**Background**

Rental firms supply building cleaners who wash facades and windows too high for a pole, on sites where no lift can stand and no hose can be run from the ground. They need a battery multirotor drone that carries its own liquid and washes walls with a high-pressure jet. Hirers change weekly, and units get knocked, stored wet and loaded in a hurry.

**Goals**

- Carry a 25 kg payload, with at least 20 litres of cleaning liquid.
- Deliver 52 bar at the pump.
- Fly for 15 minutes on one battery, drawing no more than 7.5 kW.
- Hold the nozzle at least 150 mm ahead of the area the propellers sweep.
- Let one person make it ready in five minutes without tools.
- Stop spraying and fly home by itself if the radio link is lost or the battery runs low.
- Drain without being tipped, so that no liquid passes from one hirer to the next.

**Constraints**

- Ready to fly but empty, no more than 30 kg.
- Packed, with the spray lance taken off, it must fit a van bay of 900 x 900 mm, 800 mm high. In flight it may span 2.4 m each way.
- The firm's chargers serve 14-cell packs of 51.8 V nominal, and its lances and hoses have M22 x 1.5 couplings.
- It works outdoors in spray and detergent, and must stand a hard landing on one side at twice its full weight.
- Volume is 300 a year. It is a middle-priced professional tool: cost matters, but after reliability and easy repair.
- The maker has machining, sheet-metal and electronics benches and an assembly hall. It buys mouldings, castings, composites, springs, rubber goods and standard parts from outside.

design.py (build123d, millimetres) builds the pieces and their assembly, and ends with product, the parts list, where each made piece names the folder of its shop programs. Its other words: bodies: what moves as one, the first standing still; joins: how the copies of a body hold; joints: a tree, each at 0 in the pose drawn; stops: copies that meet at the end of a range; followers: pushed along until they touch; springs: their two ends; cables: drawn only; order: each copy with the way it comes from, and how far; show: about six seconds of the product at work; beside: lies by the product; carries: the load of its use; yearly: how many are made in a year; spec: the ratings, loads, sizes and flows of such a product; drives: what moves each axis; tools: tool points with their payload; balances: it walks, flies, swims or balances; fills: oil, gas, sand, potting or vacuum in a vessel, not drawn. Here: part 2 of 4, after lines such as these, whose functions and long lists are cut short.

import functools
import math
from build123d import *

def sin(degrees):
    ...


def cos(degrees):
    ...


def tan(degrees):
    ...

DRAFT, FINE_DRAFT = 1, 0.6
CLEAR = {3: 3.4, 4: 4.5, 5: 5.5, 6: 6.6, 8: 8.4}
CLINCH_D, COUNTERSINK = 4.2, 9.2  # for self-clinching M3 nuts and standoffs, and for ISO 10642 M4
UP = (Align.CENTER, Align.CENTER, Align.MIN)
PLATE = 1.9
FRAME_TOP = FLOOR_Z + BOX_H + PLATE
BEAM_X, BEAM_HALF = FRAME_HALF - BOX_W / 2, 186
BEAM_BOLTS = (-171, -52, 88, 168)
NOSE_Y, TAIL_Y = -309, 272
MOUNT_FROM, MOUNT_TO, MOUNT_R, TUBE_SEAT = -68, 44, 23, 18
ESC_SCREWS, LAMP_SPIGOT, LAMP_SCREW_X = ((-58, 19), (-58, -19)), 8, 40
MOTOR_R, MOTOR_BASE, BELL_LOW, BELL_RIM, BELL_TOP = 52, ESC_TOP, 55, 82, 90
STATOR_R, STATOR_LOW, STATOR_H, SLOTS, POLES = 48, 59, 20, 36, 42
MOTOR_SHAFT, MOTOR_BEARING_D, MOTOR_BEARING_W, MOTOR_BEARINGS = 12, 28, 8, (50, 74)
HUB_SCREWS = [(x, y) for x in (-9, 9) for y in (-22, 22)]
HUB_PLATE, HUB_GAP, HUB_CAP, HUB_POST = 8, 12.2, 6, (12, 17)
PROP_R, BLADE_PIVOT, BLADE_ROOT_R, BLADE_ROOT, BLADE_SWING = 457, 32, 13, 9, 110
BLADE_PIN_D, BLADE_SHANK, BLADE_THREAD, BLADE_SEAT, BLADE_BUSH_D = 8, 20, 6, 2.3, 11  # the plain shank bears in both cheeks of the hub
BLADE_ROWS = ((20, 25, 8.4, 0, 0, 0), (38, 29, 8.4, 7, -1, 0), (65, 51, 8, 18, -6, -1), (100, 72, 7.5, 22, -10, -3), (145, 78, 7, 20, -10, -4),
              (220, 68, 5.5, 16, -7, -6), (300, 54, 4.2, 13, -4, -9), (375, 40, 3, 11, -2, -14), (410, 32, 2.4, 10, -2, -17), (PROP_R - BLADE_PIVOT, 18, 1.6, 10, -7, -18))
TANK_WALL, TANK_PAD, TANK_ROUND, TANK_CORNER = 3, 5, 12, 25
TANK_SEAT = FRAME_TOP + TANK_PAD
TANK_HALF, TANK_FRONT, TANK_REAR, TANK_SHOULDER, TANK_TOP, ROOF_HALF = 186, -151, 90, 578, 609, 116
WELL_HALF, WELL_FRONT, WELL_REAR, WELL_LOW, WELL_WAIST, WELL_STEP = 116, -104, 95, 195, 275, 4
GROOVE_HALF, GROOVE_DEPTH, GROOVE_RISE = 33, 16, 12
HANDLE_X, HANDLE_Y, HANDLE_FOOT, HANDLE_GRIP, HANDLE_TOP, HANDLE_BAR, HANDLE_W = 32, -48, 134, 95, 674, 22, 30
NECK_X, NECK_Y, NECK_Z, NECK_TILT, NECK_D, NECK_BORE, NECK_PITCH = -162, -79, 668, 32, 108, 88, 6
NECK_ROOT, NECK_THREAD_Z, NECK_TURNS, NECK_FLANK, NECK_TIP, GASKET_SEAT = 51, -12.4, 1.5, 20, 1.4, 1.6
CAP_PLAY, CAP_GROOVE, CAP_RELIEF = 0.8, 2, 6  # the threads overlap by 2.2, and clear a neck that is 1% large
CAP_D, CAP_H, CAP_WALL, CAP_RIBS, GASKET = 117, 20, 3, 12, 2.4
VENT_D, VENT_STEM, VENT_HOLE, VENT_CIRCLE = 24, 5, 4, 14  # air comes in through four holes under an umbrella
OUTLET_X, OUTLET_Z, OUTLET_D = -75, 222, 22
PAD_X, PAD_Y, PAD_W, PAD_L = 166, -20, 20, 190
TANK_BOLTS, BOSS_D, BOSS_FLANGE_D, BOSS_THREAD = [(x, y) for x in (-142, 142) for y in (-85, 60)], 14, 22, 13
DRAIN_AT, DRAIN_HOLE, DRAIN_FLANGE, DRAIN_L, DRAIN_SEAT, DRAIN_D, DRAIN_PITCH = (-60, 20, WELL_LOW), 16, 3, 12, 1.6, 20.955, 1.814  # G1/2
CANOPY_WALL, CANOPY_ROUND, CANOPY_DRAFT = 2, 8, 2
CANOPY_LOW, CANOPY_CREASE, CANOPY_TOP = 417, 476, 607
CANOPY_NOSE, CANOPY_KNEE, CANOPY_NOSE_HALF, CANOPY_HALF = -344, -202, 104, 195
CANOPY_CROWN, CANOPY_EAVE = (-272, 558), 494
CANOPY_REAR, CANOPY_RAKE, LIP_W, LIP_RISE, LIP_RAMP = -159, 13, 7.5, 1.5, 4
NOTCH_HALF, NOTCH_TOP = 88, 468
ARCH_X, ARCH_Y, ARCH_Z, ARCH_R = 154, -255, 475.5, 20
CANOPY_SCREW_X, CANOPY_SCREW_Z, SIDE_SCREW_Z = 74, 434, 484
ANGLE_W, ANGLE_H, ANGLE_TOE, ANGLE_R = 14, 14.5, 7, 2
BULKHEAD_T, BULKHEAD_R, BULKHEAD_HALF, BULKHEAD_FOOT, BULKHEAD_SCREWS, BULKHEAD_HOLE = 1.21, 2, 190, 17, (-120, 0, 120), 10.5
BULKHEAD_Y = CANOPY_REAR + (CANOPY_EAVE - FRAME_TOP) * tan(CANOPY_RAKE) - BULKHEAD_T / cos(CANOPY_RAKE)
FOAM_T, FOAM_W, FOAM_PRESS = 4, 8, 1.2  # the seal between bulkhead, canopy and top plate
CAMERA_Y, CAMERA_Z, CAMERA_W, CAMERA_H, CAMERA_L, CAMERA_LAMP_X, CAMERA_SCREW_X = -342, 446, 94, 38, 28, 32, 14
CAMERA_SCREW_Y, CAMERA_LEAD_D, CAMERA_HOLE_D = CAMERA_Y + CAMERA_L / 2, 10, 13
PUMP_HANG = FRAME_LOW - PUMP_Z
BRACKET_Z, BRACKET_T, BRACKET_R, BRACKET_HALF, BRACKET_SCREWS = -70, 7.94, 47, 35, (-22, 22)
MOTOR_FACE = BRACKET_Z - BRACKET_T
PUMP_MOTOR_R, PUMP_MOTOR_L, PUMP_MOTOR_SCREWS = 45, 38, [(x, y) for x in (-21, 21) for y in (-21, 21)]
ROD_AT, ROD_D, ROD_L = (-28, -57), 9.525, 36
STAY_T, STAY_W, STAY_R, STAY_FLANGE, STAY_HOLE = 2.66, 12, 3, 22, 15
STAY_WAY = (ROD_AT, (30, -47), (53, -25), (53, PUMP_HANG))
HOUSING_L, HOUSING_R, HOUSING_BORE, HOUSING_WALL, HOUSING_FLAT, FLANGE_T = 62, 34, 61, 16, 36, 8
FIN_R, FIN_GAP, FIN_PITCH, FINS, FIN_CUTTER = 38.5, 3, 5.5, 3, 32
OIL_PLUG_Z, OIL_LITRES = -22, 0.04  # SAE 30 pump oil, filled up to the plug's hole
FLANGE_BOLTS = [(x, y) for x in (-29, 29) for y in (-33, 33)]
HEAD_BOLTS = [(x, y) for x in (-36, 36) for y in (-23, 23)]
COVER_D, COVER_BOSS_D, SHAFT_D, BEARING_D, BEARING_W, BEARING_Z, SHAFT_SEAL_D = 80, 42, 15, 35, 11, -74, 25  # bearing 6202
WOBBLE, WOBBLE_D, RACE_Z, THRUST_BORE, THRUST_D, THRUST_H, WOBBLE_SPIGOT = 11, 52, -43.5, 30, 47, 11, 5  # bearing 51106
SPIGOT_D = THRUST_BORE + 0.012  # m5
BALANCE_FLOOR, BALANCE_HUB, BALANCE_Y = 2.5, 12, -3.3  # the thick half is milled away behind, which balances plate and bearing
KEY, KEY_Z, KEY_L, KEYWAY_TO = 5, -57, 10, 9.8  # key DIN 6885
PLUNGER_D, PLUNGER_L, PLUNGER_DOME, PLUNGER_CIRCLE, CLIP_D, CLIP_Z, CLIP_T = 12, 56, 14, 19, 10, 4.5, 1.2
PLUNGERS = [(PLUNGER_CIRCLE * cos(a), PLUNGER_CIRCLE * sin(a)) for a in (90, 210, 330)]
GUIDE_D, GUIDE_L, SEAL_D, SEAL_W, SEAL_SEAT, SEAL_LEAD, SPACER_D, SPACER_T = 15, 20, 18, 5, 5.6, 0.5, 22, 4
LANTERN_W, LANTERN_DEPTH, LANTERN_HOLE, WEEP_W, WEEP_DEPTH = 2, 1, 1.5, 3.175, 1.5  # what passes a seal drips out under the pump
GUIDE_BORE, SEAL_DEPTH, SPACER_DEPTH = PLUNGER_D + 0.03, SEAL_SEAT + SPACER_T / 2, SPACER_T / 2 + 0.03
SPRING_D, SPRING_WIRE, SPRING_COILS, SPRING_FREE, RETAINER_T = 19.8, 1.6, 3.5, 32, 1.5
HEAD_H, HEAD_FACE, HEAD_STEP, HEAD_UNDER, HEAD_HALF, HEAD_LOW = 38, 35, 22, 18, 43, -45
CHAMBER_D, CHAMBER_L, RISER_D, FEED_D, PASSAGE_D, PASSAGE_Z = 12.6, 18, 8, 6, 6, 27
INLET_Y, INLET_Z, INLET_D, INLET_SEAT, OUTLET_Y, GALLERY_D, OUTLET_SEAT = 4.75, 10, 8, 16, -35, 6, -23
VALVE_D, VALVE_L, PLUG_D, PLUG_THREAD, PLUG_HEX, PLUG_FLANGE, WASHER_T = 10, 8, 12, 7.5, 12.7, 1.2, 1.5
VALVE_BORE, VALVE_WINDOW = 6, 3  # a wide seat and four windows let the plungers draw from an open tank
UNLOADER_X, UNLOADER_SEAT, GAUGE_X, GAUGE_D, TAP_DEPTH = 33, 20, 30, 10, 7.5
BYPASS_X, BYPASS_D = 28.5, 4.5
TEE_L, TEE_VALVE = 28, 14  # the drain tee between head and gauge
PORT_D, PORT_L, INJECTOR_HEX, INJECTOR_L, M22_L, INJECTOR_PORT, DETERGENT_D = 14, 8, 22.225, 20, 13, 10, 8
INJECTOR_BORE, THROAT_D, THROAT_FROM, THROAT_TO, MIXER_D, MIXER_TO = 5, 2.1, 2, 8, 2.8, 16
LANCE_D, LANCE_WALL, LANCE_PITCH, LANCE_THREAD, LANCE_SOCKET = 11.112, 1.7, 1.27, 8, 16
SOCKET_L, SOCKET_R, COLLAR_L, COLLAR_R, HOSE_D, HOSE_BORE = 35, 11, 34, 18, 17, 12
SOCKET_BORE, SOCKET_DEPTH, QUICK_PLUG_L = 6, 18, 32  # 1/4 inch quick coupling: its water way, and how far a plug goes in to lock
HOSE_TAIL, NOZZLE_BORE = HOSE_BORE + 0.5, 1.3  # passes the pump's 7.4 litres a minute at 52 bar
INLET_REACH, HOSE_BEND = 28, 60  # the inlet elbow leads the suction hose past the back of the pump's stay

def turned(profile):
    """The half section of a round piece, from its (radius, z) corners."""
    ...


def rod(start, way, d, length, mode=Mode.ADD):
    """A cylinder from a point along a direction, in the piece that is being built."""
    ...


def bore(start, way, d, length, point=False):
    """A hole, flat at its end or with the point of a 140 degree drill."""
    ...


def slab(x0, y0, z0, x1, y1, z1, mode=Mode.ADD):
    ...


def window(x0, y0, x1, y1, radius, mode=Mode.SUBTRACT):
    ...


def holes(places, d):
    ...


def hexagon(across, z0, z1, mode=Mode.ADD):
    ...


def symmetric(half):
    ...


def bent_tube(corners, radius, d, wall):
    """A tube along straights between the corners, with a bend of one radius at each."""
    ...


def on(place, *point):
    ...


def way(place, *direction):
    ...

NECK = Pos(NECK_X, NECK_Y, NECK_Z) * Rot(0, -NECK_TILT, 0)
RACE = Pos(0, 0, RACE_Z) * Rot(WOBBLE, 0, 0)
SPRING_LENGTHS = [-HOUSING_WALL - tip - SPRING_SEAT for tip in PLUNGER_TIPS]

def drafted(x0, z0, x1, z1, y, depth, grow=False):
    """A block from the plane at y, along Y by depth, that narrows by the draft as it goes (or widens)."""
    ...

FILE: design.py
def make_motor_bell():
    with BuildPart() as part:
        inner, r = MOTOR_R - 1.7, MOTOR_SHAFT / 2
        revolve(turned([(0, MOTOR_BEARINGS[0] - 2), (r + 2, MOTOR_BEARINGS[0] - 2), (r + 2, MOTOR_BEARINGS[0] - 0.05), (r, MOTOR_BEARINGS[0] - 0.05), (r, 82.05), (r + 2, 82.05), (r + 2, BELL_RIM + 1),
                        (30, BELL_RIM + 1), (33, BELL_TOP - 4), (MOTOR_R - 7, BELL_TOP - 5), (inner, BELL_RIM - 2), (inner, BELL_LOW), (MOTOR_R, BELL_LOW), (MOTOR_R, BELL_RIM - 1),
                        (MOTOR_R - 4, BELL_TOP - 3), (30, BELL_TOP), (0, BELL_TOP)]), Axis.Z)
        with BuildSketch(Plane.XY.offset(STATOR_LOW)):
            with PolarLocations(inner - 0.7, POLES):
                Rectangle(2, 6)
        extrude(amount=STATOR_H)
        with BuildSketch(Plane.YZ.offset(MOTOR_R - 12)) as vent:
            with Locations((0, BELL_RIM + 2)):
                SlotOverall(16, 4)
        slot = extrude(vent.sketch, 13, mode=Mode.PRIVATE)
        with PolarLocations(0, 15):
            add(slot, mode=Mode.SUBTRACT)
        for x, y in HUB_SCREWS:
            bore((x, y, BELL_TOP), (0, 0, -1), 4, 9)
    return part.part


def make_lamp_lens():
    with BuildPart() as part:
        revolve(turned([(18.5, 0), (22.5, 0), (22.5, 12), (19, 20.5), (12, 24), (0, 24), (0, 22), (11, 22), (17, 19.5), (18.5, 12)]), Axis.Z)
        with BuildSketch():
            with Locations((0, -30.5)):
                RectangleRounded(19, 22, 5)
        extrude(amount=17, taper=3)
        with BuildSketch():
            with PolarLocations(23.5, 8, 22.5):
                Circle(2.5)
        extrude(amount=24, mode=Mode.SUBTRACT)
    return part.part


def make_lamp_core():
    with BuildPart() as part:
        revolve(turned([(0, -LAMP_SPIGOT), (18.45, -LAMP_SPIGOT), (18.45, 2), (15, 2), (15, 10), (9, 12), (8, 19), (0, 19)]), Axis.Z)
        for s in (1, -1):
            bore((s * 18.5, 0, LAMP_SCREW_X - MOUNT_TO), (-s, 0, 0), 3, 6)
    return part.part


def make_propeller_hub():
    with BuildPart() as part:
        with BuildSketch() as plate:
            SlotCenterToCenter(2 * BLADE_PIVOT, 28)
            RectangleRounded(32, 56, 8)
            fillet(plate.vertices().filter_by(lambda v: abs(abs(v.Y) - 14) < 0.1 and abs(v.X) < 20), 5)
        extrude(amount=HUB_PLATE)
        slab(-HUB_POST[0], -HUB_POST[1], HUB_PLATE, *HUB_POST, HUB_PLATE + HUB_GAP)
        with BuildSketch(Plane.XY.offset(HUB_PLATE + HUB_GAP)):
            SlotCenterToCenter(2 * BLADE_PIVOT, 26)
            Rectangle(2 * HUB_POST[0], 2 * HUB_POST[1])
        extrude(amount=HUB_CAP)
        with BuildSketch(Plane.XY.offset(HUB_PLATE + HUB_GAP + HUB_CAP)):
            SlotOverall(44, 14)
        extrude(amount=-2, mode=Mode.SUBTRACT)
        for s in (1, -1):
            bore((s * BLADE_PIVOT, 0, 0), (0, 0, 1), 6, HUB_PLATE)
            bore((s * BLADE_PIVOT, 0, HUB_PLATE - BLADE_SEAT), (0, 0, 1), BLADE_PIN_D + 0.02, BLADE_SEAT + HUB_GAP + HUB_CAP)
        for x, y in HUB_SCREWS:
            bore((x, y, 0), (0, 0, 1), CLEAR[4], HUB_PLATE)
            bore((x, y, HUB_PLATE - 4), (0, 0, 1), 7.6, 4)
    return part.part


def blade_section(x, chord, thick, twist, y, z):
    """An oval at the root that turns into a cambered aerofoil; the leading edge is on +Y."""
    foil = min(max((x - BLADE_ROWS[0][0]) / 60, 0), 1)
    points = []
    for k in range(14):
        c, s = cos(k * 360 / 14), sin(k * 360 / 14)
        u, v = chord / 2 * c, thick / 2 * s * (1 + 0.55 * foil * c) + 0.03 * foil * chord * (s * s - 0.5)
        points.append((x, y + u * cos(twist) - v * sin(twist), z + u * sin(twist) + v * cos(twist)))
    return Wire([Edge.make_spline(points, periodic=True, parameters=list(range(15)))])


@functools.cache
def make_anticlockwise_blade():
    with BuildPart() as part:
        with BuildSketch():
            Circle(BLADE_ROOT_R)
            Rectangle(24, 2 * BLADE_ROOT_R, align=(Align.MIN, Align.CENTER))
        extrude(amount=BLADE_ROOT / 2, both=True)
        add(Solid.make_loft([blade_section(*row) for row in BLADE_ROWS]))
        bore((0, 0, -BLADE_ROOT), (0, 0, 1), BLADE_BUSH_D, 2 * BLADE_ROOT)
    return part.part


def make_clockwise_blade():
    return mirror(make_anticlockwise_blade(), Plane.XZ)


def make_blade_bolt():
    r, end = BLADE_PIN_D / 2 - 0.015, -BLADE_SHANK - BLADE_THREAD
    with BuildPart() as part:
        revolve(turned([(0, end), (2.4, end), (3, end + 0.6), (3, -BLADE_SHANK), (r - 0.3, -BLADE_SHANK), (r, 0.3 - BLADE_SHANK), (r, 0), (5.5, 0), (5.5, 4), (5, 4.5), (0, 4.5)]), Axis.Z)
        hexagon(4, 1.5, 4.5, Mode.SUBTRACT)
    return part.part


def ring(bore_d, d, height):
    return [(bore_d / 2, 0), (d / 2, 0), (d / 2, height), (bore_d / 2, height)]


# ---- Tank

def inset(corners, by):
    """An anticlockwise outline, moved inward."""
    lines = []
    for a, b in zip(corners, [*corners[1:], corners[0]]):
        d = (Vector(b) - Vector(a)).normalized()
        lines.append((Vector(a) + Vector(-d.Y, d.X) * by, d))
    return [tuple(p + d * ((q - p).cross(e).Z / d.cross(e).Z))[:2] for (p, d), (q, e) in zip([lines[-1], *lines], lines)]


def prism(plane, corners, length):
    with BuildPart() as part:
        with BuildSketch(plane):
            Polygon(*corners, align=None)
        extrude(amount=length, both=True)
    return part.part


def coarse_thread(root, crest, tip, z, turns):
    """The neck's rib or the cap's groove, rising from z."""
    foot = tip / 2 + (crest - root) * tan(NECK_FLANK)
    with BuildPart() as rib:
        sweep(turned([(root, -foot), (crest, -tip / 2), (crest, tip / 2), (root, foot)]), Edge.make_helix(NECK_PITCH, NECK_PITCH * turns, NECK_D / 2), is_frenet=True)
    return Pos(0, 0, z) * rib.part


@functools.cache
def tank_body(wall=0):
    """The tank's outside, or with a wall the room in it."""
    waist = WELL_HALF - WELL_STEP
    with BuildPart() as shoulder:
        add(prism(Plane.XZ, inset(symmetric([(TANK_HALF, TANK_SEAT), (TANK_HALF, TANK_SHOULDER), (ROOF_HALF, TANK_TOP)]), TANK_ROUND), 200))
        side = [(TANK_FRONT, TANK_SEAT), (TANK_REAR, TANK_SEAT), (TANK_REAR, TANK_SHOULDER), (TANK_REAR - 16, TANK_TOP), (TANK_FRONT + 14, TANK_TOP), (TANK_FRONT, TANK_SHOULDER)]
        add(prism(Plane.YZ, inset(side, TANK_ROUND), 200), mode=Mode.INTERSECT)
        for s in (1, -1):
            split(bisect_by=Plane((s * TANK_HALF, TANK_FRONT + TANK_CORNER, 0), z_dir=(s, -1, 0)).offset(-TANK_ROUND), keep=Keep.BOTTOM)
        offset(amount=TANK_ROUND - wall, kind=Kind.ARC)
    with BuildPart() as well:
        half = [(WELL_HALF, WELL_LOW), (WELL_HALF, WELL_WAIST - 12), (waist, WELL_WAIST + 12), (waist, TANK_SEAT + 30)]
        with BuildSketch(Plane.XZ.offset(-WELL_REAR + wall)) as front:
            Polygon(*inset(symmetric(half), wall), align=None)
            fillet(front.vertices().group_by(Axis.Y)[0], TANK_ROUND + 2 - wall)
        extrude(amount=WELL_REAR - WELL_FRONT - 2 * wall)
        fillet([e for face in well.faces().filter_by(Axis.Y) for e in face.edges() if e.center().Z < TANK_SEAT + 20], TANK_ROUND - 2 - wall)
        split(bisect_by=Plane((0, WELL_REAR, TANK_SEAT + 19), z_dir=(0, cos(35), sin(35))).offset(-wall), keep=Keep.BOTTOM)
        for y, s in ((WELL_FRONT, 1), (WELL_REAR, -1)):
            flare, floor = GROOVE_HALF + 6 + 0.4 * wall, y + s * (GROOVE_DEPTH + wall)
            with BuildSketch(Plane.XY.offset(WELL_LOW - 1)) as groove:
                Polygon(*symmetric([(flare + 2, y + s * (wall - 2)), (flare - GROOVE_DEPTH, floor)])[::s], align=None)
                fillet(groove.vertices().filter_by(lambda v: abs(v.Y - floor) < 0.1), 6 + wall)
            extrude(amount=TANK_SEAT + 40 - WELL_LOW, dir=(0, 0, 1), mode=Mode.SUBTRACT)
        # the front groove turns under the floor and fades out, so that both sides drain as one
        ramp = Plane((0, HANDLE_Y, WELL_LOW), x_dir=(1, 0, 0), z_dir=(0, WELL_FRONT + GROOVE_DEPTH - HANDLE_Y, GROOVE_RISE))
        add(prism(ramp, inset(symmetric([(GROOVE_HALF + 20, -2 * GROOVE_RISE), (GROOVE_HALF - 12, 0)]), -wall), 70), mode=Mode.SUBTRACT)
    with BuildPart() as handle:
        rise = HANDLE_TOP - TANK_TOP + 40
        outer = symmetric([(HANDLE_FOOT + 13, HANDLE_TOP - rise), (HANDLE_GRIP, HANDLE_TOP)])
        with BuildSketch(Plane.XZ.offset(-HANDLE_Y).shift_origin((HANDLE_X, HANDLE_Y, 0))) as loop:
            Polygon(*inset(outer, wall), align=None)
            fillet(loop.vertices().group_by(Axis.Y)[-1], 20 - wall)
            with BuildSketch(mode=Mode.SUBTRACT) as eye:
                top = inset(outer, HANDLE_BAR - wall)
                slope = (top[0][0] - top[1][0]) / (top[1][1] - top[0][1])
                Polygon(*symmetric([(top[1][0] + slope * 100, top[1][1] - 100), top[1]]), align=None)
                fillet(eye.vertices().group_by(Axis.Y)[-1], 4 + wall)
        extrude(amount=HANDLE_W / 2 - wall, both=True)
        fillet([e for face in handle.faces().filter_by(Axis.Y) for e in face.edges() if e.center().Z > HANDLE_TOP - rise + 10], 7 - wall)
    r = NECK_D / 2
    side = [(r + 4, -118), (r + 4, -64), (r - 4, -50), (r - 4, -38), (r - 2.5, -36), (r - 2.5, -33), (r - 4, -31), (r - 4, -26), (r, -22), (r, -18.5), (NECK_ROOT, -17), (NECK_ROOT, -1.8), (NECK_ROOT - 1.8, 0)]
    with BuildPart() as neck:
        with BuildSketch(Plane.XZ):
            Polygon((-20, -118), *side, (-20, 0), align=None)
            if wall:  # the melt rounds the corners inside
                offset(amount=-wall - 1.8)
                offset(amount=1.8)
            split(bisect_by=Plane.YZ)
        revolve(axis=Axis.Z)
    with BuildPart() as part:
        add(shoulder.part)
        for lobe, blend in ((well.part, 1), (handle.part, 2), (NECK * neck.part, 2)):
            add(lobe)
            fillet(part.edges(Select.NEW), blend + wall)
        if not wall:
            add(NECK * coarse_thread(NECK_ROOT - 0.3, r, NECK_TIP, NECK_THREAD_Z, NECK_TURNS))
    return part.part


def make_tank():
    with BuildPart() as part:
        add(tank_body())
        add(tank_body(TANK_WALL), mode=Mode.SUBTRACT)
        bore(on(NECK, 0, 0, 1), way(NECK, 0, 0, -1), NECK_BORE, 8)
        bore((OUTLET_X, WELL_FRONT - 1, OUTLET_Z), (0, 1, 0), OUTLET_D, 8)
        bore(DRAIN_AT, (0, 0, 1), DRAIN_HOLE, TANK_WALL + 1)
        for x, y in TANK_BOLTS:
            bore((x, y, TANK_SEAT), (0, 0, 1), BOSS_D, TANK_WALL + 1)
    return part.part


def make_tank_boss():
    """It is spun into its hole until the flange welds on; z = 0 is the face that stands on the top plate."""
    r, top = BOSS_D / 2, BOSS_THREAD + 3
    with BuildPart() as part:
        revolve(turned([(3, 0), (BOSS_FLANGE_D / 2, 0), (BOSS_FLANGE_D / 2, TANK_PAD), (r, TANK_PAD), (r, top - 1), (r - 1, top), (0, top), (0, BOSS_THREAD), (3, BOSS_THREAD)]), Axis.Z)
    return part.part


def make_drain_spigot():
    """z = 0 is the face that is welded to the tank's floor."""
    r, end = DRAIN_D / 2, -DRAIN_FLANGE - DRAIN_L
    with BuildPart() as part:
        revolve(turned([(6, end), (r - 1, end), (r, end + 1), (r, -DRAIN_FLANGE), (16, -DRAIN_FLANGE), (16, 0), (DRAIN_HOLE / 2, 0), (DRAIN_HOLE / 2, TANK_WALL), (6, TANK_WALL)]), Axis.Z)
    return part.part


def make_drain_cap():
    """z = 0 is the face that bears on its gasket."""
    with BuildPart() as part:
        hexagon(27, -3, DRAIN_L)
        bore((0, 0, 0), (0, 0, 1), DRAIN_D, DRAIN_L)
    return part.part


CAP_BORE, CAP_ROOT, CAP_LOW = NECK_ROOT + CAP_PLAY, NECK_D / 2 + CAP_PLAY, CAP_WALL - CAP_H
CAP_RELIEF_D = 2 * CAP_ROOT + 0.2
CAP_THREAD_Z = NECK_THREAD_Z - GASKET_SEAT - NECK_PITCH + 0.5  # its lower flank bears


def moulded_cap():
    """z = 0 is the face that bears on the gasket."""
    r, lean = CAP_D / 2 - 1.1, CAP_H * tan(DRAFT)
    with BuildPart() as part:
        revolve(turned([(VENT_STEM / 2, 0), (CAP_BORE - lean / 2, 0), (CAP_BORE + lean / 2, CAP_LOW), (r, CAP_LOW), (r - lean, CAP_WALL), (VENT_STEM / 2, CAP_WALL)]), Axis.Z)
        with BuildSketch(Plane.XY.offset(CAP_LOW)):
            with PolarLocations(r - 1, CAP_RIBS):
                Rectangle(2 * (CAP_D / 2 - r + 1), 9)
        extrude(amount=CAP_H - 0.5, taper=DRAFT)
        with PolarLocations(VENT_CIRCLE / 2, 4):
            Cylinder(VENT_HOLE / 2, CAP_WALL, align=UP, mode=Mode.SUBTRACT)
    return part.part


def make_filler_cap():
    with BuildPart() as part:
        add(moulded_cap())
        for k, turns in enumerate((1, 1, 0.7)):
            add(coarse_thread(CAP_BORE - 0.4, CAP_ROOT, CAP_GROOVE, CAP_THREAD_Z + k * NECK_PITCH, turns), mode=Mode.SUBTRACT)
        bore((0, 0, 0), (0, 0, -1), CAP_RELIEF_D, CAP_RELIEF)
    return part.part


def make_cap_gasket():
    """It sits behind the cap's thread."""
    with BuildPart() as part:
        revolve(turned(ring(NECK_BORE, CAP_RELIEF_D + 0.4, GASKET)), Axis.Z)
    return part.part


def make_tank_vent():
    """The umbrella lies inside the cap: it lets air in and keeps water from slopping out."""
    r, stem = VENT_D / 2, VENT_STEM / 2
    with BuildPart() as part:
        revolve(turned([(0, -2.2), (4, -2), (r, -0.6), (r, 0.1), (r - 1.5, 0.1), (4, -1), (4, 0), (stem, 0), (stem, CAP_WALL), (stem + 0.7, CAP_WALL), (stem - 0.5, CAP_WALL + 2), (0, CAP_WALL + 2)]), Axis.Z)
    return part.part


def make_tank_pad():
    with BuildPart() as part:
        with BuildSketch():
            RectangleRounded(PAD_W, PAD_L, 6)
        extrude(amount=TANK_PAD)
    return part.part


# ---- Canopy

CANOPY_BACK = Plane((0, CANOPY_REAR, CANOPY_EAVE), x_dir=(1, 0, 0), z_dir=(0, cos(CANOPY_RAKE), sin(CANOPY_RAKE)))
CANOPY_SIDE = Pos(CANOPY_HALF, CANOPY_KNEE, 0) * Rot(0, 0, -CANOPY_DRAFT)
NOTCH_Y, CANOPY_SKIRT = NOSE_Y - CANOPY_WALL, CANOPY_LOW - 14
BULKHEAD = Plane((0, BULKHEAD_Y, FRAME_TOP), x_dir=(1, 0, 0), z_dir=-CANOPY_BACK.z_dir)


@functools.cache
def canopy_hull(wall):
    """The canopy's facets, this far in from its outside: they run on below its lower edge and behind its rear one."""
    low, back, lean = CANOPY_SKIRT, CANOPY_REAR + 22, tan(CANOPY_DRAFT)
    nose, knee, peak = Vector(CANOPY_NOSE_HALF, CANOPY_NOSE, CANOPY_CREASE), Vector(CANOPY_HALF, CANOPY_KNEE, CANOPY_CREASE + 6), Vector(CANOPY_NOSE_HALF + 2, CANOPY_KNEE, CANOPY_TOP)
    eave = Vector(CANOPY_HALF, CANOPY_KNEE, CANOPY_EAVE - 4)
    facets = [(nose, (knee - nose).cross(Vector(0, 0, 1))), (nose, (knee - nose).cross(peak - nose)), (knee, Vector(1, -lean, 0)), (eave, Vector(0.1, 1, 0).cross(peak - eave))]
    with BuildPart() as part:
        with BuildSketch(Plane.YZ):
            with BuildLine():
                crown = ThreePointArc((CANOPY_NOSE, CANOPY_CREASE), CANOPY_CROWN, (CANOPY_KNEE - 3, CANOPY_TOP))
                Polyline(crown @ 1, (back + 20, CANOPY_TOP + 85 * lean), (back + 20, low - 8), (CANOPY_NOSE, low), crown @ 0)
            make_face()
            offset(amount=-CANOPY_ROUND, kind=Kind.INTERSECTION)
        extrude(amount=CANOPY_HALF + 20, both=True)
        for point, normal in facets:
            for s in (1, -1):
                n = Vector(s * normal.X, normal.Y, normal.Z).normalized()
                split(bisect_by=Plane(Vector(s * point.X, point.Y, point.Z) - n * CANOPY_ROUND, z_dir=n), keep=Keep.BOTTOM)
        offset(amount=CANOPY_ROUND - wall, kind=Kind.ARC)
        split(bisect_by=Plane.ZX.offset(back), keep=Keep.BOTTOM)
    return part.part


@functools.cache
def canopy_body(wall=0):
    """The canopy before it is trimmed, with its raised rear lip and the camera's notch."""
    low = CANOPY_SKIRT
    with BuildPart() as lip:
        add(canopy_hull(wall - LIP_RISE))
        split(bisect_by=CANOPY_BACK.offset(wall / 4 - LIP_W - LIP_RAMP))
        front = lip.faces().filter_by(CANOPY_BACK)[0]
        chamfer(front.edges(), LIP_RISE + 0.5, LIP_RAMP, reference=front)
    with BuildPart() as part:
        add([canopy_hull(wall), lip.part])
        notch = drafted(-NOTCH_HALF - wall, low - 30, NOTCH_HALF + wall, NOTCH_TOP + wall, NOTCH_Y + wall, -45, True)
        add(notch.fillet(3 + wall, notch.edges().filter_by(lambda e: e.center().Y > NOTCH_Y - 40 and e.center().Z > low)), mode=Mode.SUBTRACT)
        fillet(part.edges(Select.NEW).filter_by(lambda e: e.center().Y < CANOPY_NOSE + wall + 0.5 and e.center().Z > CANOPY_LOW), 3 - wall)
    return part.part


def canopy_arch():
    """What is routed away over each front stub, seen from the side."""
    with BuildSketch() as arch:
        window(ARCH_Y, CANOPY_LOW - 60, CANOPY_REAR + 60, ARCH_Z, ARCH_R, Mode.ADD)
    return arch.sketch


BRACKETS = [Pos(s * BEAM_X, BEAM_BOLTS[0], FRAME_TOP) * Rot(0, 0, 90 - s * (90 + CANOPY_DRAFT)) for s in (1, -1)]
ANGLE_REACH = -on(CANOPY_SIDE.inverse(), BEAM_X, BEAM_BOLTS[0], 0)[0] - CANOPY_WALL
SIDE_SCREWS = [place * Pos(ANGLE_REACH + CANOPY_WALL, 0, SIDE_SCREW_Z - FRAME_TOP) * Rot(0, 90, 0) for place in BRACKETS]
NOSE_SCREWS = [Pos(s * CANOPY_SCREW_X, NOTCH_Y, CANOPY_SCREW_Z) * Rot(90, 0, 0) for s in (1, -1)]


def make_canopy():
    with BuildPart() as part:
        add(canopy_body())
        add(canopy_body(CANOPY_WALL), mode=Mode.SUBTRACT)
        split(bisect_by=Plane.XY.offset(CANOPY_LOW))
        split(bisect_by=CANOPY_BACK, keep=Keep.BOTTOM)
        arch = extrude(Plane.YZ.offset(ARCH_X) * canopy_arch(), CANOPY_HALF, mode=Mode.PRIVATE)
        add([arch, arch.mirror(Plane.YZ)], mode=Mode.SUBTRACT)
        for place in SIDE_SCREWS + NOSE_SCREWS:
            bore(on(place, 0, 0, 1), way(place, 0, 0, -1), CLEAR[3], 5)
        bore((0, NOTCH_Y - 1, CAMERA_Z), (0, 1, 0), CAMERA_HOLE_D, 5)
    return part.part


def rim_outline(wall, low):
    """The canopy's section in the bulkhead's plane, above this height."""
    rim = BULKHEAD.to_local_coords(section(canopy_hull(wall), BULKHEAD, mode=Mode.PRIVATE))
    with BuildSketch() as outline:
        add(rim)
        split(bisect_by=Plane.ZX.offset(low))
    return outline.sketch


BULKHEAD_BEND = 90 - CANOPY_RAKE
BULKHEAD_SETBACK = (BULKHEAD_R + BULKHEAD_T) * tan(BULKHEAD_BEND / 2)


def make_bulkhead():
    """It closes the canopy's back. Its heel is the origin, and its foot points rearward."""
    front = Plane((0, 0, 0), x_dir=(1, 0, 0), z_dir=BULKHEAD.z_dir)
    with BuildPart() as part:
        extrude(front * rim_outline(CANOPY_WALL, BULKHEAD_SETBACK), BULKHEAD_T, dir=-front.z_dir)
        with BuildSketch(Plane.XZ) as edge:
            Rectangle(2 * BULKHEAD_HALF, BULKHEAD_T, align=(Align.CENTER, Align.MIN))
        heel = Pos(0, BULKHEAD_SETBACK, 0) * edge.sketch
        extrude(heel, BULKHEAD_FOOT - BULKHEAD_SETBACK, dir=(0, 1, 0))
        revolve(heel, Axis((0, BULKHEAD_SETBACK, BULKHEAD_R + BULKHEAD_T), (-1, 0, 0)), BULKHEAD_BEND)
        for x in BULKHEAD_SCREWS:
            bore((x, BULKHEAD_HOLE, 0), (0, 0, 1), CLEAR[3], BULKHEAD_T)
    return part.part


def make_canopy_seal():
    """A foam frame on the bulkhead's face; the canopy's lip and the top plate press on its edge."""
    edge, low = CANOPY_WALL - LIP_RISE - FOAM_PRESS, -FOAM_PRESS + FOAM_T / 2 * tan(CANOPY_RAKE)
    with BuildPart() as part:
        extrude(rim_outline(edge, low) - rim_outline(edge + FOAM_W, low + FOAM_W + BULKHEAD_SETBACK), FOAM_T, dir=(0, 0, 1))
    return part.part


def bent_angle(thick, radius, foot, height):
    """The section of a bent angle: its heel at the origin, one leg along -X and one along +Y."""
    with BuildSketch() as section:
        Polygon((0, 0), (0, height), (-thick, height), (-thick, thick), (-foot, thick), (-foot, 0), align=None)
        fillet(section.vertices().filter_by(lambda v: abs(v.X) + abs(v.Y) < 0.01), radius + thick)
        fillet(section.vertices().filter_by(lambda v: abs(v.X + thick) + abs(v.Y - thick) < 0.01), radius)
    return section.sketch


def make_canopy_bracket():
    with BuildPart() as part:
        extrude(Plane.XZ * Pos(ANGLE_REACH, 0) * bent_angle(PLATE, ANGLE_R, ANGLE_REACH + ANGLE_TOE, ANGLE_H), ANGLE_W / 2, both=True)
        bore((0, 0, 0), (0, 0, 1), CLEAR[4], PLATE)
        bore((ANGLE_REACH, 0, SIDE_SCREW_Z - FRAME_TOP), (-1, 0, 0), CLINCH_D, PLATE)
    return part.part


# ---- Pump drive

def bracket_outline():
    with BuildSketch() as outline:
        Circle(BRACKET_R)
        window(-BRACKET_HALF - 1, -40, BRACKET_HALF + 1, 40, 6, Mode.ADD)
        with Locations((0, PUMP_HANG / 2)):
            Rectangle(2 * BRACKET_HALF + 2, PUMP_HANG)
        with Locations((ROD_AT[0], ROD_AT[1] + 15)):
            SlotCenterToCenter(30, 16, rotation=90)
        fillet(outline.vertices().filter_by(lambda v: abs(v.X + 20) < 0.1 and -46 < v.Y < -40), 4)
        Circle(COVER_BOSS_D / 2 + 0.4, mode=Mode.SUBTRACT)
    return outline.sketch


def make_pump_bracket():
    """z = 0 is the face that the motor bolts to."""
    with BuildPart() as part:
        extrude(bracket_outline(), BRACKET_T)
        for x, y in FLANGE_BOLTS:
            bore((x, y, 0), (0, 0, 1), 5, BRACKET_T)
        for x, y in PUMP_MOTOR_SCREWS:
            with Locations((x, y, BRACKET_T)):
                CounterSinkHole(CLEAR[4] / 2, COUNTERSINK / 2, counter_sink_angle=90)
        bore((*ROD_AT, 0), (0, 0, 1), CLEAR[4], BRACKET_T)
        for x in BRACKET_SCREWS:
            bore((x, PUMP_HANG, BRACKET_T / 2), (0, -1, 0), 4, 10)
            bore((x, PUMP_HANG, BRACKET_T / 2), (0, -1, 0), 3.3, 13, True)
    return part.part


def make_stay_rod():
    with BuildPart() as part:
        Cylinder(ROD_D / 2, ROD_L, align=UP)
        bore((0, 0, 0), (0, 0, 1), CLEAR[4], ROD_L)
    return part.part


def stay_outline(top):
    """The stay's flat leg, up to the given height."""
    corners = [*STAY_WAY[:-1], (STAY_WAY[-1][0], top + STAY_W)]
    with BuildSketch() as outline:
        with BuildLine():
            FilletPolyline(*corners, radius=STAY_W)
            offset(amount=STAY_W / 2)
        make_face()
        split(bisect_by=Plane.ZX.offset(top), keep=Keep.BOTTOM)
        holes([ROD_AT], CLEAR[4])
    return outline.sketch


def make_pump_stay():
    x, corner = STAY_WAY[-1][0], STAY_R + STAY_T + 1
    with BuildPart() as part:
        extrude(stay_outline(PUMP_HANG - corner), STAY_T, dir=(0, 0, 1))
        heel = Plane((x, PUMP_HANG, 0), x_dir=(0, 0, -1), z_dir=(-1, 0, 0))
        extrude(heel * bent_angle(STAY_T, STAY_R, STAY_FLANGE, corner), STAY_W / 2, both=True)
        bore((x, PUMP_HANG, STAY_HOLE), (0, -1, 0), CLEAR[4], STAY_T)
    return part.part


def make_pump_stator():
    """z = 0 is its mounting face; the motor lies toward -Z."""
    with BuildPart() as part:
        r, boss = PUMP_MOTOR_R, COVER_BOSS_D / 2 + 0.5
        revolve(turned([(boss, 0), (r - 5, 0), (r - 5, -2), (r - 1, -2), (r - 1, -7), (12, -7), (12, -10), (r - 12, -10), (r - 12, -8.5), (r - 6, -8.5), (r - 6, -10), (r - 4.5, -10), (r - 4.5, -28), (r - 6, -28), (r - 6, -30),
                        (r - 12, -30), (r - 12, -28), (SHAFT_D / 2 + 0.03, -28), (SHAFT_D / 2 + 0.03, -3), (boss, -3)]), Axis.Z)
        for x, y in PUMP_MOTOR_SCREWS:
            bore((x, y, 0), (0, 0, -1), 4, 7)
    return part.part

def make_pump_rotor():
    with BuildPart() as part:
        r, shaft, end = PUMP_MOTOR_R, SHAFT_D / 2, KEY_Z + KEY_L / 2 + 2 - MOTOR_FACE
        revolve(turned([(0, -PUMP_MOTOR_L), (r - 4, -PUMP_MOTOR_L), (r, -PUMP_MOTOR_L + 4), (r, -8), (r - 4, -8), (r - 4, -31), (r - 5, -32), (10, -32), (10, -28.05), (shaft, -28.05), (shaft, end - 0.6), (shaft - 0.6, end), (0, end)]), Axis.Z)
        with BuildSketch(Plane.XY.offset(-PUMP_MOTOR_L)):
            with PolarLocations(26, 8):
                SlotOverall(16, 9)
        extrude(amount=4, mode=Mode.SUBTRACT)
        with BuildSketch(Plane.YZ.offset(shaft - 3)):
            with Locations((0, KEY_Z - MOTOR_FACE)):
                SlotOverall(KEY_L, KEY, rotation=90)
        extrude(amount=4, mode=Mode.SUBTRACT)
    return part.part


def make_shaft_key():
    with BuildPart() as part:
        with BuildSketch(Plane.YZ):
            SlotOverall(KEY_L, KEY, rotation=90)
        extrude(amount=KEY)
    return part.part


def cover_profile():
    end, face, spigot = MOTOR_FACE - 2, -HOUSING_L, HOUSING_BORE / 2 - 0.03
    seal, seat, room = SHAFT_SEAL_D / 2, BEARING_D / 2 - 0.01, WOBBLE_D / 2 + 1.5
    outside = [(COVER_BOSS_D / 2 - 0.5, end), (COVER_BOSS_D / 2, end + 0.5), (COVER_BOSS_D / 2, BRACKET_Z), (COVER_D / 2 - 0.5, BRACKET_Z), (COVER_D / 2, BRACKET_Z + 0.5), (COVER_D / 2, face), (spigot, face),
               (spigot, face + 2), (spigot - 1.55, face + 2), (spigot - 1.55, face + 4.6), (spigot, face + 4.6), (spigot, face + 6.3), (spigot - 0.5, face + 7)]
    inside = [(room, face + 7), (room, face - 1.5), (seat + 0.5, face - 1.5), (seat, face - 2), (seat, BEARING_Z), (seal, BEARING_Z), (seal, end)]
    return outside, inside


def make_bearing_cover():
    with BuildPart() as part:
        revolve(turned(sum(cover_profile(), [])), Axis.Z)
    return part.part


def wobble_blank_profile():
    back, r = BEARING_Z + BEARING_W, WOBBLE_D / 2
    return [(SHAFT_D / 2 + 0.01, back), (10.3, back), (10.3, back + 1), (r - 0.5, back + 1), (r, back + 1.5), (r, RACE_Z - 2), (SHAFT_D / 2 + 0.01, RACE_Z - 2)]


def balance_relief():
    """What is milled away behind the bearing's seat, seen along the seat's axis."""
    with BuildSketch() as relief:
        with Locations((0, BALANCE_Y)):
            Rectangle(WOBBLE_D + 20, WOBBLE_D, align=(Align.CENTER, Align.MIN))
            Circle(BALANCE_HUB, mode=Mode.SUBTRACT)
        fillet(relief.vertices().filter_by(lambda v: abs(abs(v.X) - BALANCE_HUB) < 0.01), 4.2)
    return relief.sketch


def make_wobble_plate():
    with BuildPart() as part:
        revolve(turned(wobble_blank_profile()), Axis.Z)
        with BuildPart(Plane(RACE).offset(-THRUST_H), mode=Mode.SUBTRACT):
            Cylinder(WOBBLE_D, 20, align=UP)
            Cylinder(SPIGOT_D / 2, WOBBLE_SPIGOT, align=UP, mode=Mode.SUBTRACT)
        extrude(Plane(RACE).offset(-THRUST_H - BALANCE_FLOOR) * balance_relief(), 20, dir=way(RACE, 0, 0, -1), mode=Mode.SUBTRACT)
        slab(0, -KEY / 2, BEARING_Z, KEYWAY_TO, KEY / 2, 0, Mode.SUBTRACT)
    return part.part


def make_thrust_bearing():
    with BuildPart() as part:
        r, outer = THRUST_BORE / 2, THRUST_D / 2
        revolve(turned([(r, 0), (outer, 0), (outer, 3.4), (outer - 1.5, 3.4), (outer - 1.5, 7.6), (outer, 7.6), (outer, THRUST_H), (r + 0.3, THRUST_H), (r + 0.3, 7.6), (r + 1.5, 7.6), (r + 1.5, 3.4), (r, 3.4)]), Axis.Z)
    return part.part


def column_outline(radius, column):
    """A round body with a lobe for each head bolt."""
    Circle(radius)
    for x, y in HEAD_BOLTS:
        with Locations((x * 0.8, y * 0.8)):
            SlotCenterToCenter(0.4 * math.hypot(x, y), 2 * column, rotation=math.degrees(math.atan2(y, x)))


@functools.cache
def housing_outlines():
    """The body with its flats, the fins, the grooves between them, and the flange."""
    with BuildSketch() as core:
        column_outline(HOUSING_R, 5.5)
    with BuildSketch() as body:
        add(core.sketch)
        Rectangle(2 * HOUSING_FLAT, 16)
    with BuildSketch() as fins:
        column_outline(FIN_R, 5.5)
    with BuildSketch() as flange:
        RectangleRounded(84, 80, 12)
    return milled(body.sketch, 8.5), milled(fins.sketch, 8.5), milled(core.sketch, FIN_CUTTER / 2 + 0.5), flange.sketch


FIN_GROOVES = [FLANGE_T - HOUSING_L + k * FIN_PITCH for k in range(FINS)]
FIN_TOP = FIN_GROOVES[-1] + FIN_PITCH
OIL_PORT = Pos(HOUSING_FLAT, 0, OIL_PLUG_Z) * Rot(0, 90, 0)


def seal_seat(x, y, side):
    """The seats for a plunger's seal and its spacer, from the joint face into the housing (-1) or the head (1)."""
    r, lead = SEAL_D / 2, SPACER_DEPTH + SEAL_LEAD / tan(30)
    profile = [(0, 0), (SPACER_D / 2, 0), (SPACER_D / 2, SPACER_DEPTH), (r + SEAL_LEAD, SPACER_DEPTH), (r, lead), (r, SEAL_DEPTH), (0, SEAL_DEPTH)]
    revolve(Pos(x, y) * turned([(r, side * z) for r, z in profile]), Axis((x, y, 0), (0, 0, 1)), mode=Mode.SUBTRACT)


def make_pump_housing():
    body, fins, grooves, flange = housing_outlines()
    with BuildPart() as part:
        extrude(body, -FIN_TOP, dir=(0, 0, -1))
        for z in FIN_GROOVES:
            extrude(Pos(0, 0, z) * grooves, FIN_GAP, dir=(0, 0, 1))
            extrude(Pos(0, 0, z + FIN_GAP) * fins, FIN_PITCH - FIN_GAP, dir=(0, 0, 1))
        extrude(Pos(0, 0, -HOUSING_L) * flange, FLANGE_T)
        revolve(turned([(0, -HOUSING_L), (HOUSING_BORE / 2 + 0.6, -HOUSING_L), (HOUSING_BORE / 2, -HOUSING_L + 0.6), (HOUSING_BORE / 2, -HOUSING_WALL), (0, -HOUSING_WALL)]), Axis.Z, mode=Mode.SUBTRACT)
        for x, y in PLUNGERS:
            bore((x, y, 0), (0, 0, -1), GUIDE_D, HOUSING_WALL)
            seal_seat(x, y, -1)
            slab(x - WEEP_W / 2, -FIN_R, -WEEP_DEPTH, x + WEEP_W / 2, y, 0, Mode.SUBTRACT)
        for x, y in FLANGE_BOLTS:
            bore((x, y, -HOUSING_L), (0, 0, 1), CLEAR[5], FLANGE_T)
        for x, y in HEAD_BOLTS:
            bore((x, y, 0), (0, 0, -1), 6, 16)
            bore((x, y, 0), (0, 0, -1), 5, 20, True)
        bore(on(OIL_PORT, 0, 0, 0), (-1, 0, 0), 6, 7)
    return part.part


def plunger_guide_profile():
    r, inner = GUIDE_D / 2 + 0.025, GUIDE_BORE / 2
    return [(inner + 0.3, 0), (r, 0), (r, GUIDE_L - 1), (r - 0.3, GUIDE_L), (inner, GUIDE_L), (inner, 0.3)]


def make_plunger_guide():
    with BuildPart() as part:
        revolve(turned(plunger_guide_profile()), Axis.Z)
    return part.part


PLUNGER_R = PLUNGER_D / 2 - 0.02
DOME_H = PLUNGER_DOME - math.sqrt(PLUNGER_DOME**2 - PLUNGER_R**2)


def make_plunger():
    with BuildPart() as part:
        with BuildSketch(Plane.XZ):
            with BuildLine():
                Polyline((PLUNGER_R, DOME_H), (PLUNGER_R, CLIP_Z), (CLIP_D / 2, CLIP_Z), (CLIP_D / 2, CLIP_Z + CLIP_T + 0.1), (PLUNGER_R, CLIP_Z + CLIP_T + 0.1), (PLUNGER_R, PLUNGER_L - 1), (PLUNGER_R - 0.4, PLUNGER_L), (0, PLUNGER_L), (0, 0))
                RadiusArc((0, 0), (PLUNGER_R, DOME_H), -PLUNGER_DOME)
            make_face()
        revolve(axis=Axis.Z)
    return part.part


def retainer_profile():
    r, pilot, inner = SPRING_D / 2 + 0.3, SPRING_D / 2 - SPRING_WIRE - 0.2, PLUNGER_D / 2 + 0.05
    return [(inner, 0), (r, 0), (r, RETAINER_T), (pilot, RETAINER_T), (pilot, RETAINER_T + 1.6), (pilot - 0.4, RETAINER_T + 2), (inner, RETAINER_T + 2)]


def make_spring_retainer():
    with BuildPart() as part:
        revolve(turned(retainer_profile()), Axis.Z)
    return part.part


def plain_ring(bore_d, d, height):
    with BuildPart() as part:
        revolve(turned(ring(bore_d, d, height)), Axis.Z)
    return part.part


def make_top_plunger_spring():
    return plain_ring(SPRING_D - 2 * SPRING_WIRE, SPRING_D, SPRING_LENGTHS[0])


def make_plunger_spring():
    return plain_ring(SPRING_D - 2 * SPRING_WIRE, SPRING_D, SPRING_LENGTHS[1])


def seal_spacer_profile():
    """A lantern ring: it backs the water seal against a shoulder of the housing, centres the head, and drains the room between the seals."""
    return ring(PLUNGER_D + 0.5, SPACER_D - 0.1, SPACER_T)


def make_seal_spacer():
    with BuildPart() as part:
        revolve(turned(seal_spacer_profile()), Axis.Z)
        revolve(Pos(0, 0, (SPACER_T - LANTERN_W) / 2) * turned(ring(SPACER_D - 2 * LANTERN_DEPTH, SPACER_D, LANTERN_W)), Axis.Z, mode=Mode.SUBTRACT)
        bore((0, -SPACER_D / 2, SPACER_T / 2), (0, 1, 0), LANTERN_HOLE, SPACER_D)
    return part.part


def lip_seal(shaft, d, width):
    """A U section, open toward +Z."""
    with BuildPart() as part:
        r, outer = shaft / 2, d / 2
        revolve(turned([(r, 0), (outer, 0), (outer + 0.25, width), (outer - 0.9, width), (outer - 1.1, width / 2), (r + 1.1, width / 2), (r + 0.9, width), (r - 0.35, width)]), Axis.Z)
    return part.part


# ---- Pump head and its fittings

VALVE_XS = [round(x, 2) for x, y in PLUNGERS]
INLET_POCKETS = [Pos(x, INLET_Y, INLET_SEAT) for x in VALVE_XS]
OUTLET_POCKETS = [Pos(x, OUTLET_SEAT, PASSAGE_Z) * Rot(90, 0, 0) for x in VALVE_XS]
POCKET_L = HEAD_H - INLET_SEAT
PLUG_PIN = POCKET_L + WASHER_T - PLUG_THREAD - VALVE_L
OUTLET = Pos(-HEAD_HALF, OUTLET_Y, PASSAGE_Z) * Rot(0, -90, 0)
INLET = Pos(HEAD_HALF, INLET_Y, INLET_Z) * Rot(0, 90, 0)
GAUGE_PORT = Pos(GAUGE_X, HEAD_LOW, PASSAGE_Z) * Rot(90, 0, 0)
UNLOADER = Pos(UNLOADER_X, INLET_Y, HEAD_H)


@functools.cache
def head_outlines():
    """The flange, the flange with the outlet manifold, the body that stands on them, and the ribs on its face."""
    with BuildSketch() as flange:
        column_outline(32, 6.5)
        window(20, INLET_Y - 11, HEAD_HALF, INLET_Y + 11, 2, Mode.ADD)
    with BuildSketch() as manifold:
        add(flange.sketch)
        window(-HEAD_HALF, HEAD_LOW, HEAD_HALF - 4, -20, 1, Mode.ADD)
    with BuildSketch() as bosses:
        with Locations(((UNLOADER_X + VALVE_XS[1]) / 2, INLET_Y)):
            SlotCenterToCenter(UNLOADER_X - VALVE_XS[1], 17)
        with Locations(*HEAD_BOLTS):
            Circle(6.5)
    with BuildSketch() as body:
        add(bosses.sketch)
        window(-HEAD_HALF, HEAD_LOW, HEAD_HALF - 4, -20, 1, Mode.ADD)
        window(VALVE_XS[1] - 6, -30, GAUGE_X + 5, INLET_Y, 1, Mode.ADD)
        window(-6, 0, 6, PLUNGER_CIRCLE + 6, 5.9, Mode.ADD)
        window(UNLOADER_X - 1, INLET_Y, UNLOADER_X + 4, HEAD_BOLTS[1][1], 1, Mode.ADD)
    with BuildSketch() as ribs:
        add(bosses.sketch)
        for x in VALVE_XS:
            window(x - 1.5, HEAD_LOW + 1, x + 1.5, PLUNGER_CIRCLE + 3 if x == 0 else INLET_Y, 1, Mode.ADD)
        for y in (HEAD_BOLTS[0][1], OUTLET_Y - 3):
            window(-36, y - 1.5, 36, y + 1.5, 1, Mode.ADD)
        window(-HEAD_HALF, OUTLET_Y - 7, PORT_L + 6 - HEAD_HALF, OUTLET_Y + 7, 1, Mode.ADD)
    return [milled(sketch.sketch, radius) for sketch, radius in ((flange, 5), (manifold, 5), (body, 3), (ribs, 1.7))]


def milled(sketch, radius):
    """The outline with the round inside corners that an end mill leaves."""
    faces = []
    for face in sketch.faces():
        outer = face.outer_wire().offset_2d(radius).offset_2d(-radius)
        faces.append(Face(outer, [wire.offset_2d(-radius).offset_2d(radius) for wire in face.inner_wires()]))
    return Sketch(faces)


def tapped(place, d, pitch, depth, drilled):
    """A tapped port that runs from the place along its -Z."""
    bore(on(place, 0, 0, 0), way(place, 0, 0, -1), d, depth)
    bore(on(place, 0, 0, 0), way(place, 0, 0, -1), d - pitch, drilled)


def make_pump_head():
    flange, manifold, body, ribs = head_outlines()
    with BuildPart() as part:
        for outline, z0, z1 in ((flange, 0, HEAD_UNDER), (manifold, HEAD_UNDER, HEAD_STEP), (body, HEAD_STEP, HEAD_FACE), (ribs, HEAD_FACE, HEAD_H)):
            extrude(Pos(0, 0, z0) * outline, z1 - z0, dir=(0, 0, 1))
        for x, y in HEAD_BOLTS:
            bore((x, y, 0), (0, 0, 1), CLEAR[6], HEAD_H)
        for (x, y), valve in zip(PLUNGERS, VALVE_XS):
            seal_seat(x, y, 1)
            bore((x, y, 0), (0, 0, 1), CHAMBER_D, CHAMBER_L)
            bore((x, y, 0), (0, 0, 1), RISER_D, PASSAGE_Z, True)
            bore((valve, HEAD_LOW, PASSAGE_Z), (0, 1, 0), PASSAGE_D, max(y + 2, INLET_Y) - HEAD_LOW, True)
            bore((valve, INLET_Y, HEAD_H), (0, 0, -1), FEED_D, HEAD_H - INLET_Z, True)
        for pocket in INLET_POCKETS + OUTLET_POCKETS:
            bore(on(pocket, 0, 0, 0), way(pocket, 0, 0, 1), VALVE_D, POCKET_L)
            tapped(pocket * Pos(0, 0, POCKET_L), PLUG_D, 1, TAP_DEPTH, TAP_DEPTH + 2)
        tapped(UNLOADER, PLUG_D, 1, TAP_DEPTH, TAP_DEPTH + 2)
        bore(on(UNLOADER, 0, 0, 0), (0, 0, -1), VALVE_D, HEAD_H - UNLOADER_SEAT)
        bore(on(UNLOADER, 0, 0, 0), (0, 0, -1), FEED_D, HEAD_H - INLET_Z, True)
        tapped(INLET, PLUG_D, 1, TAP_DEPTH, TAP_DEPTH + 2)
        bore(on(INLET, 0, 0, 0), (-1, 0, 0), INLET_D, HEAD_HALF - VALVE_XS[1] + 4, True)
        tapped(OUTLET, PORT_D, 1.5, PORT_L + 2, PORT_L + 5)
        bore(on(OUTLET, 0, 0, 0), (1, 0, 0), GALLERY_D, HEAD_HALF + GAUGE_X, True)
        tapped(GAUGE_PORT, GAUGE_D, 1, TAP_DEPTH, TAP_DEPTH + 2)
        bore((BYPASS_X, HEAD_LOW, PASSAGE_Z), (0, 1, 0), BYPASS_D, INLET_Y - HEAD_LOW, True)
    return part.part


def plug_profile():
    """z = 0 is the face that bears on the sealing washer."""
    r, tip = PLUG_D / 2, -PLUG_THREAD - PLUG_PIN
    return [(0, tip), (1.5, tip), (1.75, tip + 0.25), (1.75, -PLUG_THREAD), (r - 0.7, -PLUG_THREAD), (r, -PLUG_THREAD + 0.7), (r, -1.5), (r - 0.7, -1.5), (r - 0.7, 0), (7.75, 0), (7.75, 4.5), (7, 5.2), (0, 5.2)]


def make_valve_plug():
    with BuildPart() as part:
        revolve(turned(plug_profile()), Axis.Z)
        with BuildSketch(Plane.XY.offset(PLUG_FLANGE)):
            Circle(9)
            RegularPolygon(PLUG_HEX / 2, 6, major_radius=False, rotation=30, mode=Mode.SUBTRACT)
        extrude(amount=5, mode=Mode.SUBTRACT)
    return part.part


def make_check_valve():
    """Seat, disc, spring and cage in one; water comes in at z = 0."""
    with BuildPart() as part:
        r, seat, half = VALVE_D / 2, VALVE_BORE / 2, VALVE_WINDOW / 2
        revolve(turned([(seat, 0), (r, 0), (r, 3), (r - 1, 3), (r - 1, VALVE_L), (0, VALVE_L), (0, 5.5), (seat, 5.5)]), Axis.Z)
        for x, y in ((r, half), (half, r)):
            slab(-x, -y, 3, x, y, 5.5, Mode.SUBTRACT)
    return part.part


def make_unloader():
    with BuildPart() as part:
        seat = UNLOADER_SEAT - HEAD_H
        revolve(turned([(0, seat + 1), (3.2, seat + 1), (3.2, seat), (VALVE_D / 2, seat), (VALVE_D / 2, seat + 3), (2.5, seat + 4), (2.5, -6), (PLUG_D / 2, -6), (PLUG_D / 2, 0), (7.5, 0), (7.5, 1.5), (6.5, 1.5), (6.5, 13), (5.5, 14), (3, 14), (3, 12), (0, 12)]), Axis.Z)
        hexagon(13, 1.5, 7)
    return part.part


def injector_profile():
    """z = 0 is the face that bears on the head; the far end is M22 x 1.5 with the 14 mm bore of such couplings.
    Behind a wide soap nozzle, the jet from the throat draws detergent through the side port."""
    r, end = INJECTOR_HEX / 2, INJECTOR_L + M22_L
    wide, mixer, throat, point = INJECTOR_BORE / 2, MIXER_D / 2, THROAT_D / 2, tan(20)
    outside = [(PORT_D / 2 - 1, -PORT_L), (PORT_D / 2, -PORT_L + 1), (PORT_D / 2, -2), (PORT_D / 2 - 1.1, -2), (PORT_D / 2 - 1.1, 0), (r + 2, 0), (r + 2, INJECTOR_L),
               (9.9, INJECTOR_L), (9.9, INJECTOR_L + 2.5), (11, INJECTOR_L + 2.5), (11, end - 1), (10, end)]
    inside = [(7, end), (7, end - 9), (wide, end - 9), (wide, MIXER_TO), (mixer, MIXER_TO - (wide - mixer) * point), (mixer, THROAT_TO), (throat, THROAT_TO - (mixer - throat) * point),
              (throat, THROAT_FROM + (wide - throat) * point), (wide, THROAT_FROM), (wide, -PORT_L)]
    return outside, inside


INJECTOR_SIDE = Rot(0, 0, 90) * Pos(INJECTOR_HEX / 2, 0, INJECTOR_PORT) * Rot(0, 90, 0)


def make_injector_body():
    with BuildPart() as part:
        revolve(turned(sum(injector_profile(), [])), Axis.Z)
        with BuildSketch(Plane.XY.offset(-PORT_L)):
            RegularPolygon(INJECTOR_HEX / 2, 6, major_radius=False)
        extrude(amount=PORT_L + INJECTOR_L + M22_L, mode=Mode.INTERSECT)
        tapped(INJECTOR_SIDE, DETERGENT_D, 1, 5, 7)
        bore(on(INJECTOR_SIDE, 0, 0, 0), (0, -1, 0), 2, INJECTOR_HEX / 2, True)
    return part.part


def elbow(thread, length, across, reach, barb, barb_l, passage):
    """A screw-in elbow: its thread points to -Z and its hose tail to -Y."""
    with BuildPart() as part:
        rod((0, 0, -length), (0, 0, 1), thread, length)
        hexagon(across, 0, 5)
        rod((0, 0, 5), (0, 0, 1), barb + 2, reach - 4 + barb / 2)
        rod((0, 0, reach), (0, -1, 0), barb + 1.6, barb / 2 + 3)
        rod((0, 0, reach), (0, -1, 0), barb, barb / 2 + 3 + barb_l)
        bore((0, 0, -length), (0, 0, 1), passage, length + reach + passage / 2)
        bore((0, 0, reach), (0, -1, 0), passage - 0.4, barb / 2 + 3 + barb_l)
    return part.part


def make_detergent_elbow():
    return elbow(DETERGENT_D, 4.5, 13, 23, 8, 19, 4)


def make_inlet_elbow():
    """Its air valve stands on top, and is drawn shut."""
    with BuildPart() as part:
        add(elbow(PLUG_D, 6, 16, INLET_REACH, HOSE_TAIL, 16, 8))
        rod((5, 0, INLET_REACH), (1, 0, 0), 8, 10)
        rod((14, 0, INLET_REACH), (1, 0, 0), 14, 6)
    return part.part


def make_detergent_hose():
    with BuildPart() as part:
        bent_tube([(0, 0, 0), (0, 0, -45), (5, 5, -86)], 120, 11, 1.65)
    return part.part


def make_drain_tee():
    """z = 0 is the face that bears on the head; the gauge hangs from the far end. The hand valve is drawn shut, and its spout reaches past the dial."""
    with BuildPart() as part:
        revolve(turned([(0, -6), (5, -6), (5, 0), (5.4, 0), (5.4, 10), (0, 10)]), Axis.Z)
        hexagon(14, 9, TEE_L)
        rod((0, 0, TEE_VALVE), (1, 0, 0), 8, 26)
        rod((0, 0, TEE_VALVE), (0, 1, 0), 8, 13)
        rod((0, 12, TEE_VALVE), (0, 1, 0), 14, 8)
        tapped(Pos(0, 0, TEE_L), GAUGE_D, 1, TAP_DEPTH, TAP_DEPTH + 2)
        bore((0, 0, -6), (0, 0, 1), 3, TEE_L)
        bore((26, 0, TEE_VALVE), (-1, 0, 0), 4, 18)
    return part.part


def make_pressure_gauge():
    with BuildPart() as part:
        revolve(turned([(1.5, -6), (5, -6), (5, 0), (5.4, 0), (5.4, 38), (19, 38), (19.5, 39), (19.5, 62), (21.5, 62), (21.5, 67), (18, 67), (18, 65), (0, 65), (0, 26), (1.5, 26)]), Axis.Z)
        hexagon(12, 29, 38)
    return part.part


def make_quick_socket():
    balls = SOCKET_L - 7
    with BuildPart() as part:
        revolve(turned([(0, 0), (8, 0), (9, 15), (SOCKET_R, 15), (SOCKET_R, 19), (SOCKET_R - 0.6, 20), (SOCKET_R - 0.6, 29), (SOCKET_R, 30), (SOCKET_R, SOCKET_L - 1), (8.5, SOCKET_L - 1), (8.5, SOCKET_L),
                        (6, SOCKET_L), (6, balls + 1.4), (5.5, balls + 0.8), (5.5, balls - 1.4), (6, balls - 1.95), (6, SOCKET_L - SOCKET_DEPTH), (0, SOCKET_L - SOCKET_DEPTH)]), Axis.Z)
        hexagon(19, 1, 11)
        bore((0, 0, 0), (0, 0, 1), LANCE_D, LANCE_THREAD + 2)
        bore((0, 0, 0), (0, 0, 1), SOCKET_BORE, SOCKET_L)
    return part.part


def m22_collar():
    """The grip of an M22 x 1.5 coupling; the thread starts at z = 0."""
    with BuildSketch(Plane.XZ) as section:
        with BuildLine():
            Polyline((11, COLLAR_L - 7), (3, COLLAR_L - 7), (3, 3), (6.95, 3), (6.95, 11), (11, 11), (11, 0), (COLLAR_R - 1, 0), (COLLAR_R, 1), (COLLAR_R, 13))
            RadiusArc((COLLAR_R, 13), (11, COLLAR_L - 7), -18)
        make_face()
    revolve(section.sketch, Axis.Z)
    with BuildSketch() as flutes:
        with PolarLocations(COLLAR_R + 19.3, 6):
            Circle(20)
    extrude(flutes.sketch, COLLAR_L, mode=Mode.SUBTRACT)


def make_outlet_collar():
    with BuildPart() as part:
        m22_collar()
        revolve(turned([(3, COLLAR_L - 7), (LANCE_D / 2, COLLAR_L - 7), (LANCE_D / 2, COLLAR_L - 7 + LANCE_THREAD), (3, COLLAR_L - 7 + LANCE_THREAD)]), Axis.Z)
    return part.part


def make_lance_collar():
    with BuildPart() as part:
        m22_collar()
        revolve(turned([(3, COLLAR_L - 7), (11, COLLAR_L - 7), (8, COLLAR_L), (3, COLLAR_L)]), Axis.Z)
        bore((0, 0, COLLAR_L), (0, 0, -1), LANCE_D + 0.08, LANCE_SOCKET)
    return part.part


def quick_plug_nose(z):
    return [(5.95, z), (5.95, z + 4), (4.9, z + 5), (4.9, z + 7), (5.95, z + 8), (5.95, z + 10), (4.5, z + 11), (4.5, z + 17)]


def make_quick_plug():
    shoulder = QUICK_PLUG_L - SOCKET_DEPTH - 0.5
    with BuildPart() as part:
        revolve(turned([(LANCE_D / 2, 0), (7, 0), (7, shoulder), (5.95, shoulder), *quick_plug_nose(15), (2.5, QUICK_PLUG_L), (2.5, LANCE_THREAD + 2), (LANCE_D / 2, LANCE_THREAD + 2)]), Axis.Z)
        hexagon(15, 0.5, 13)
        bore((0, 0, 0), (0, 0, 1), LANCE_D, LANCE_THREAD + 2)
        bore((0, 0, 0), (0, 0, 1), 5, 20)
    return part.part


def make_nozzle():
    """z = 0 is the back of its red grip; the plug points to +Z."""
    with BuildPart() as part:
        hexagon(24, -9, 0)
        revolve(turned([(0, -1), (5.95, -1), *quick_plug_nose(1), (0, 18)]), Axis.Z)
        bore((0, 0, -9), (0, 0, 1), 11, 3)
        bore((0, 0, -9), (0, 0, 1), NOZZLE_BORE, 9)
        bore((0, 0, -2), (0, 0, 1), 4, 20)
    return part.part
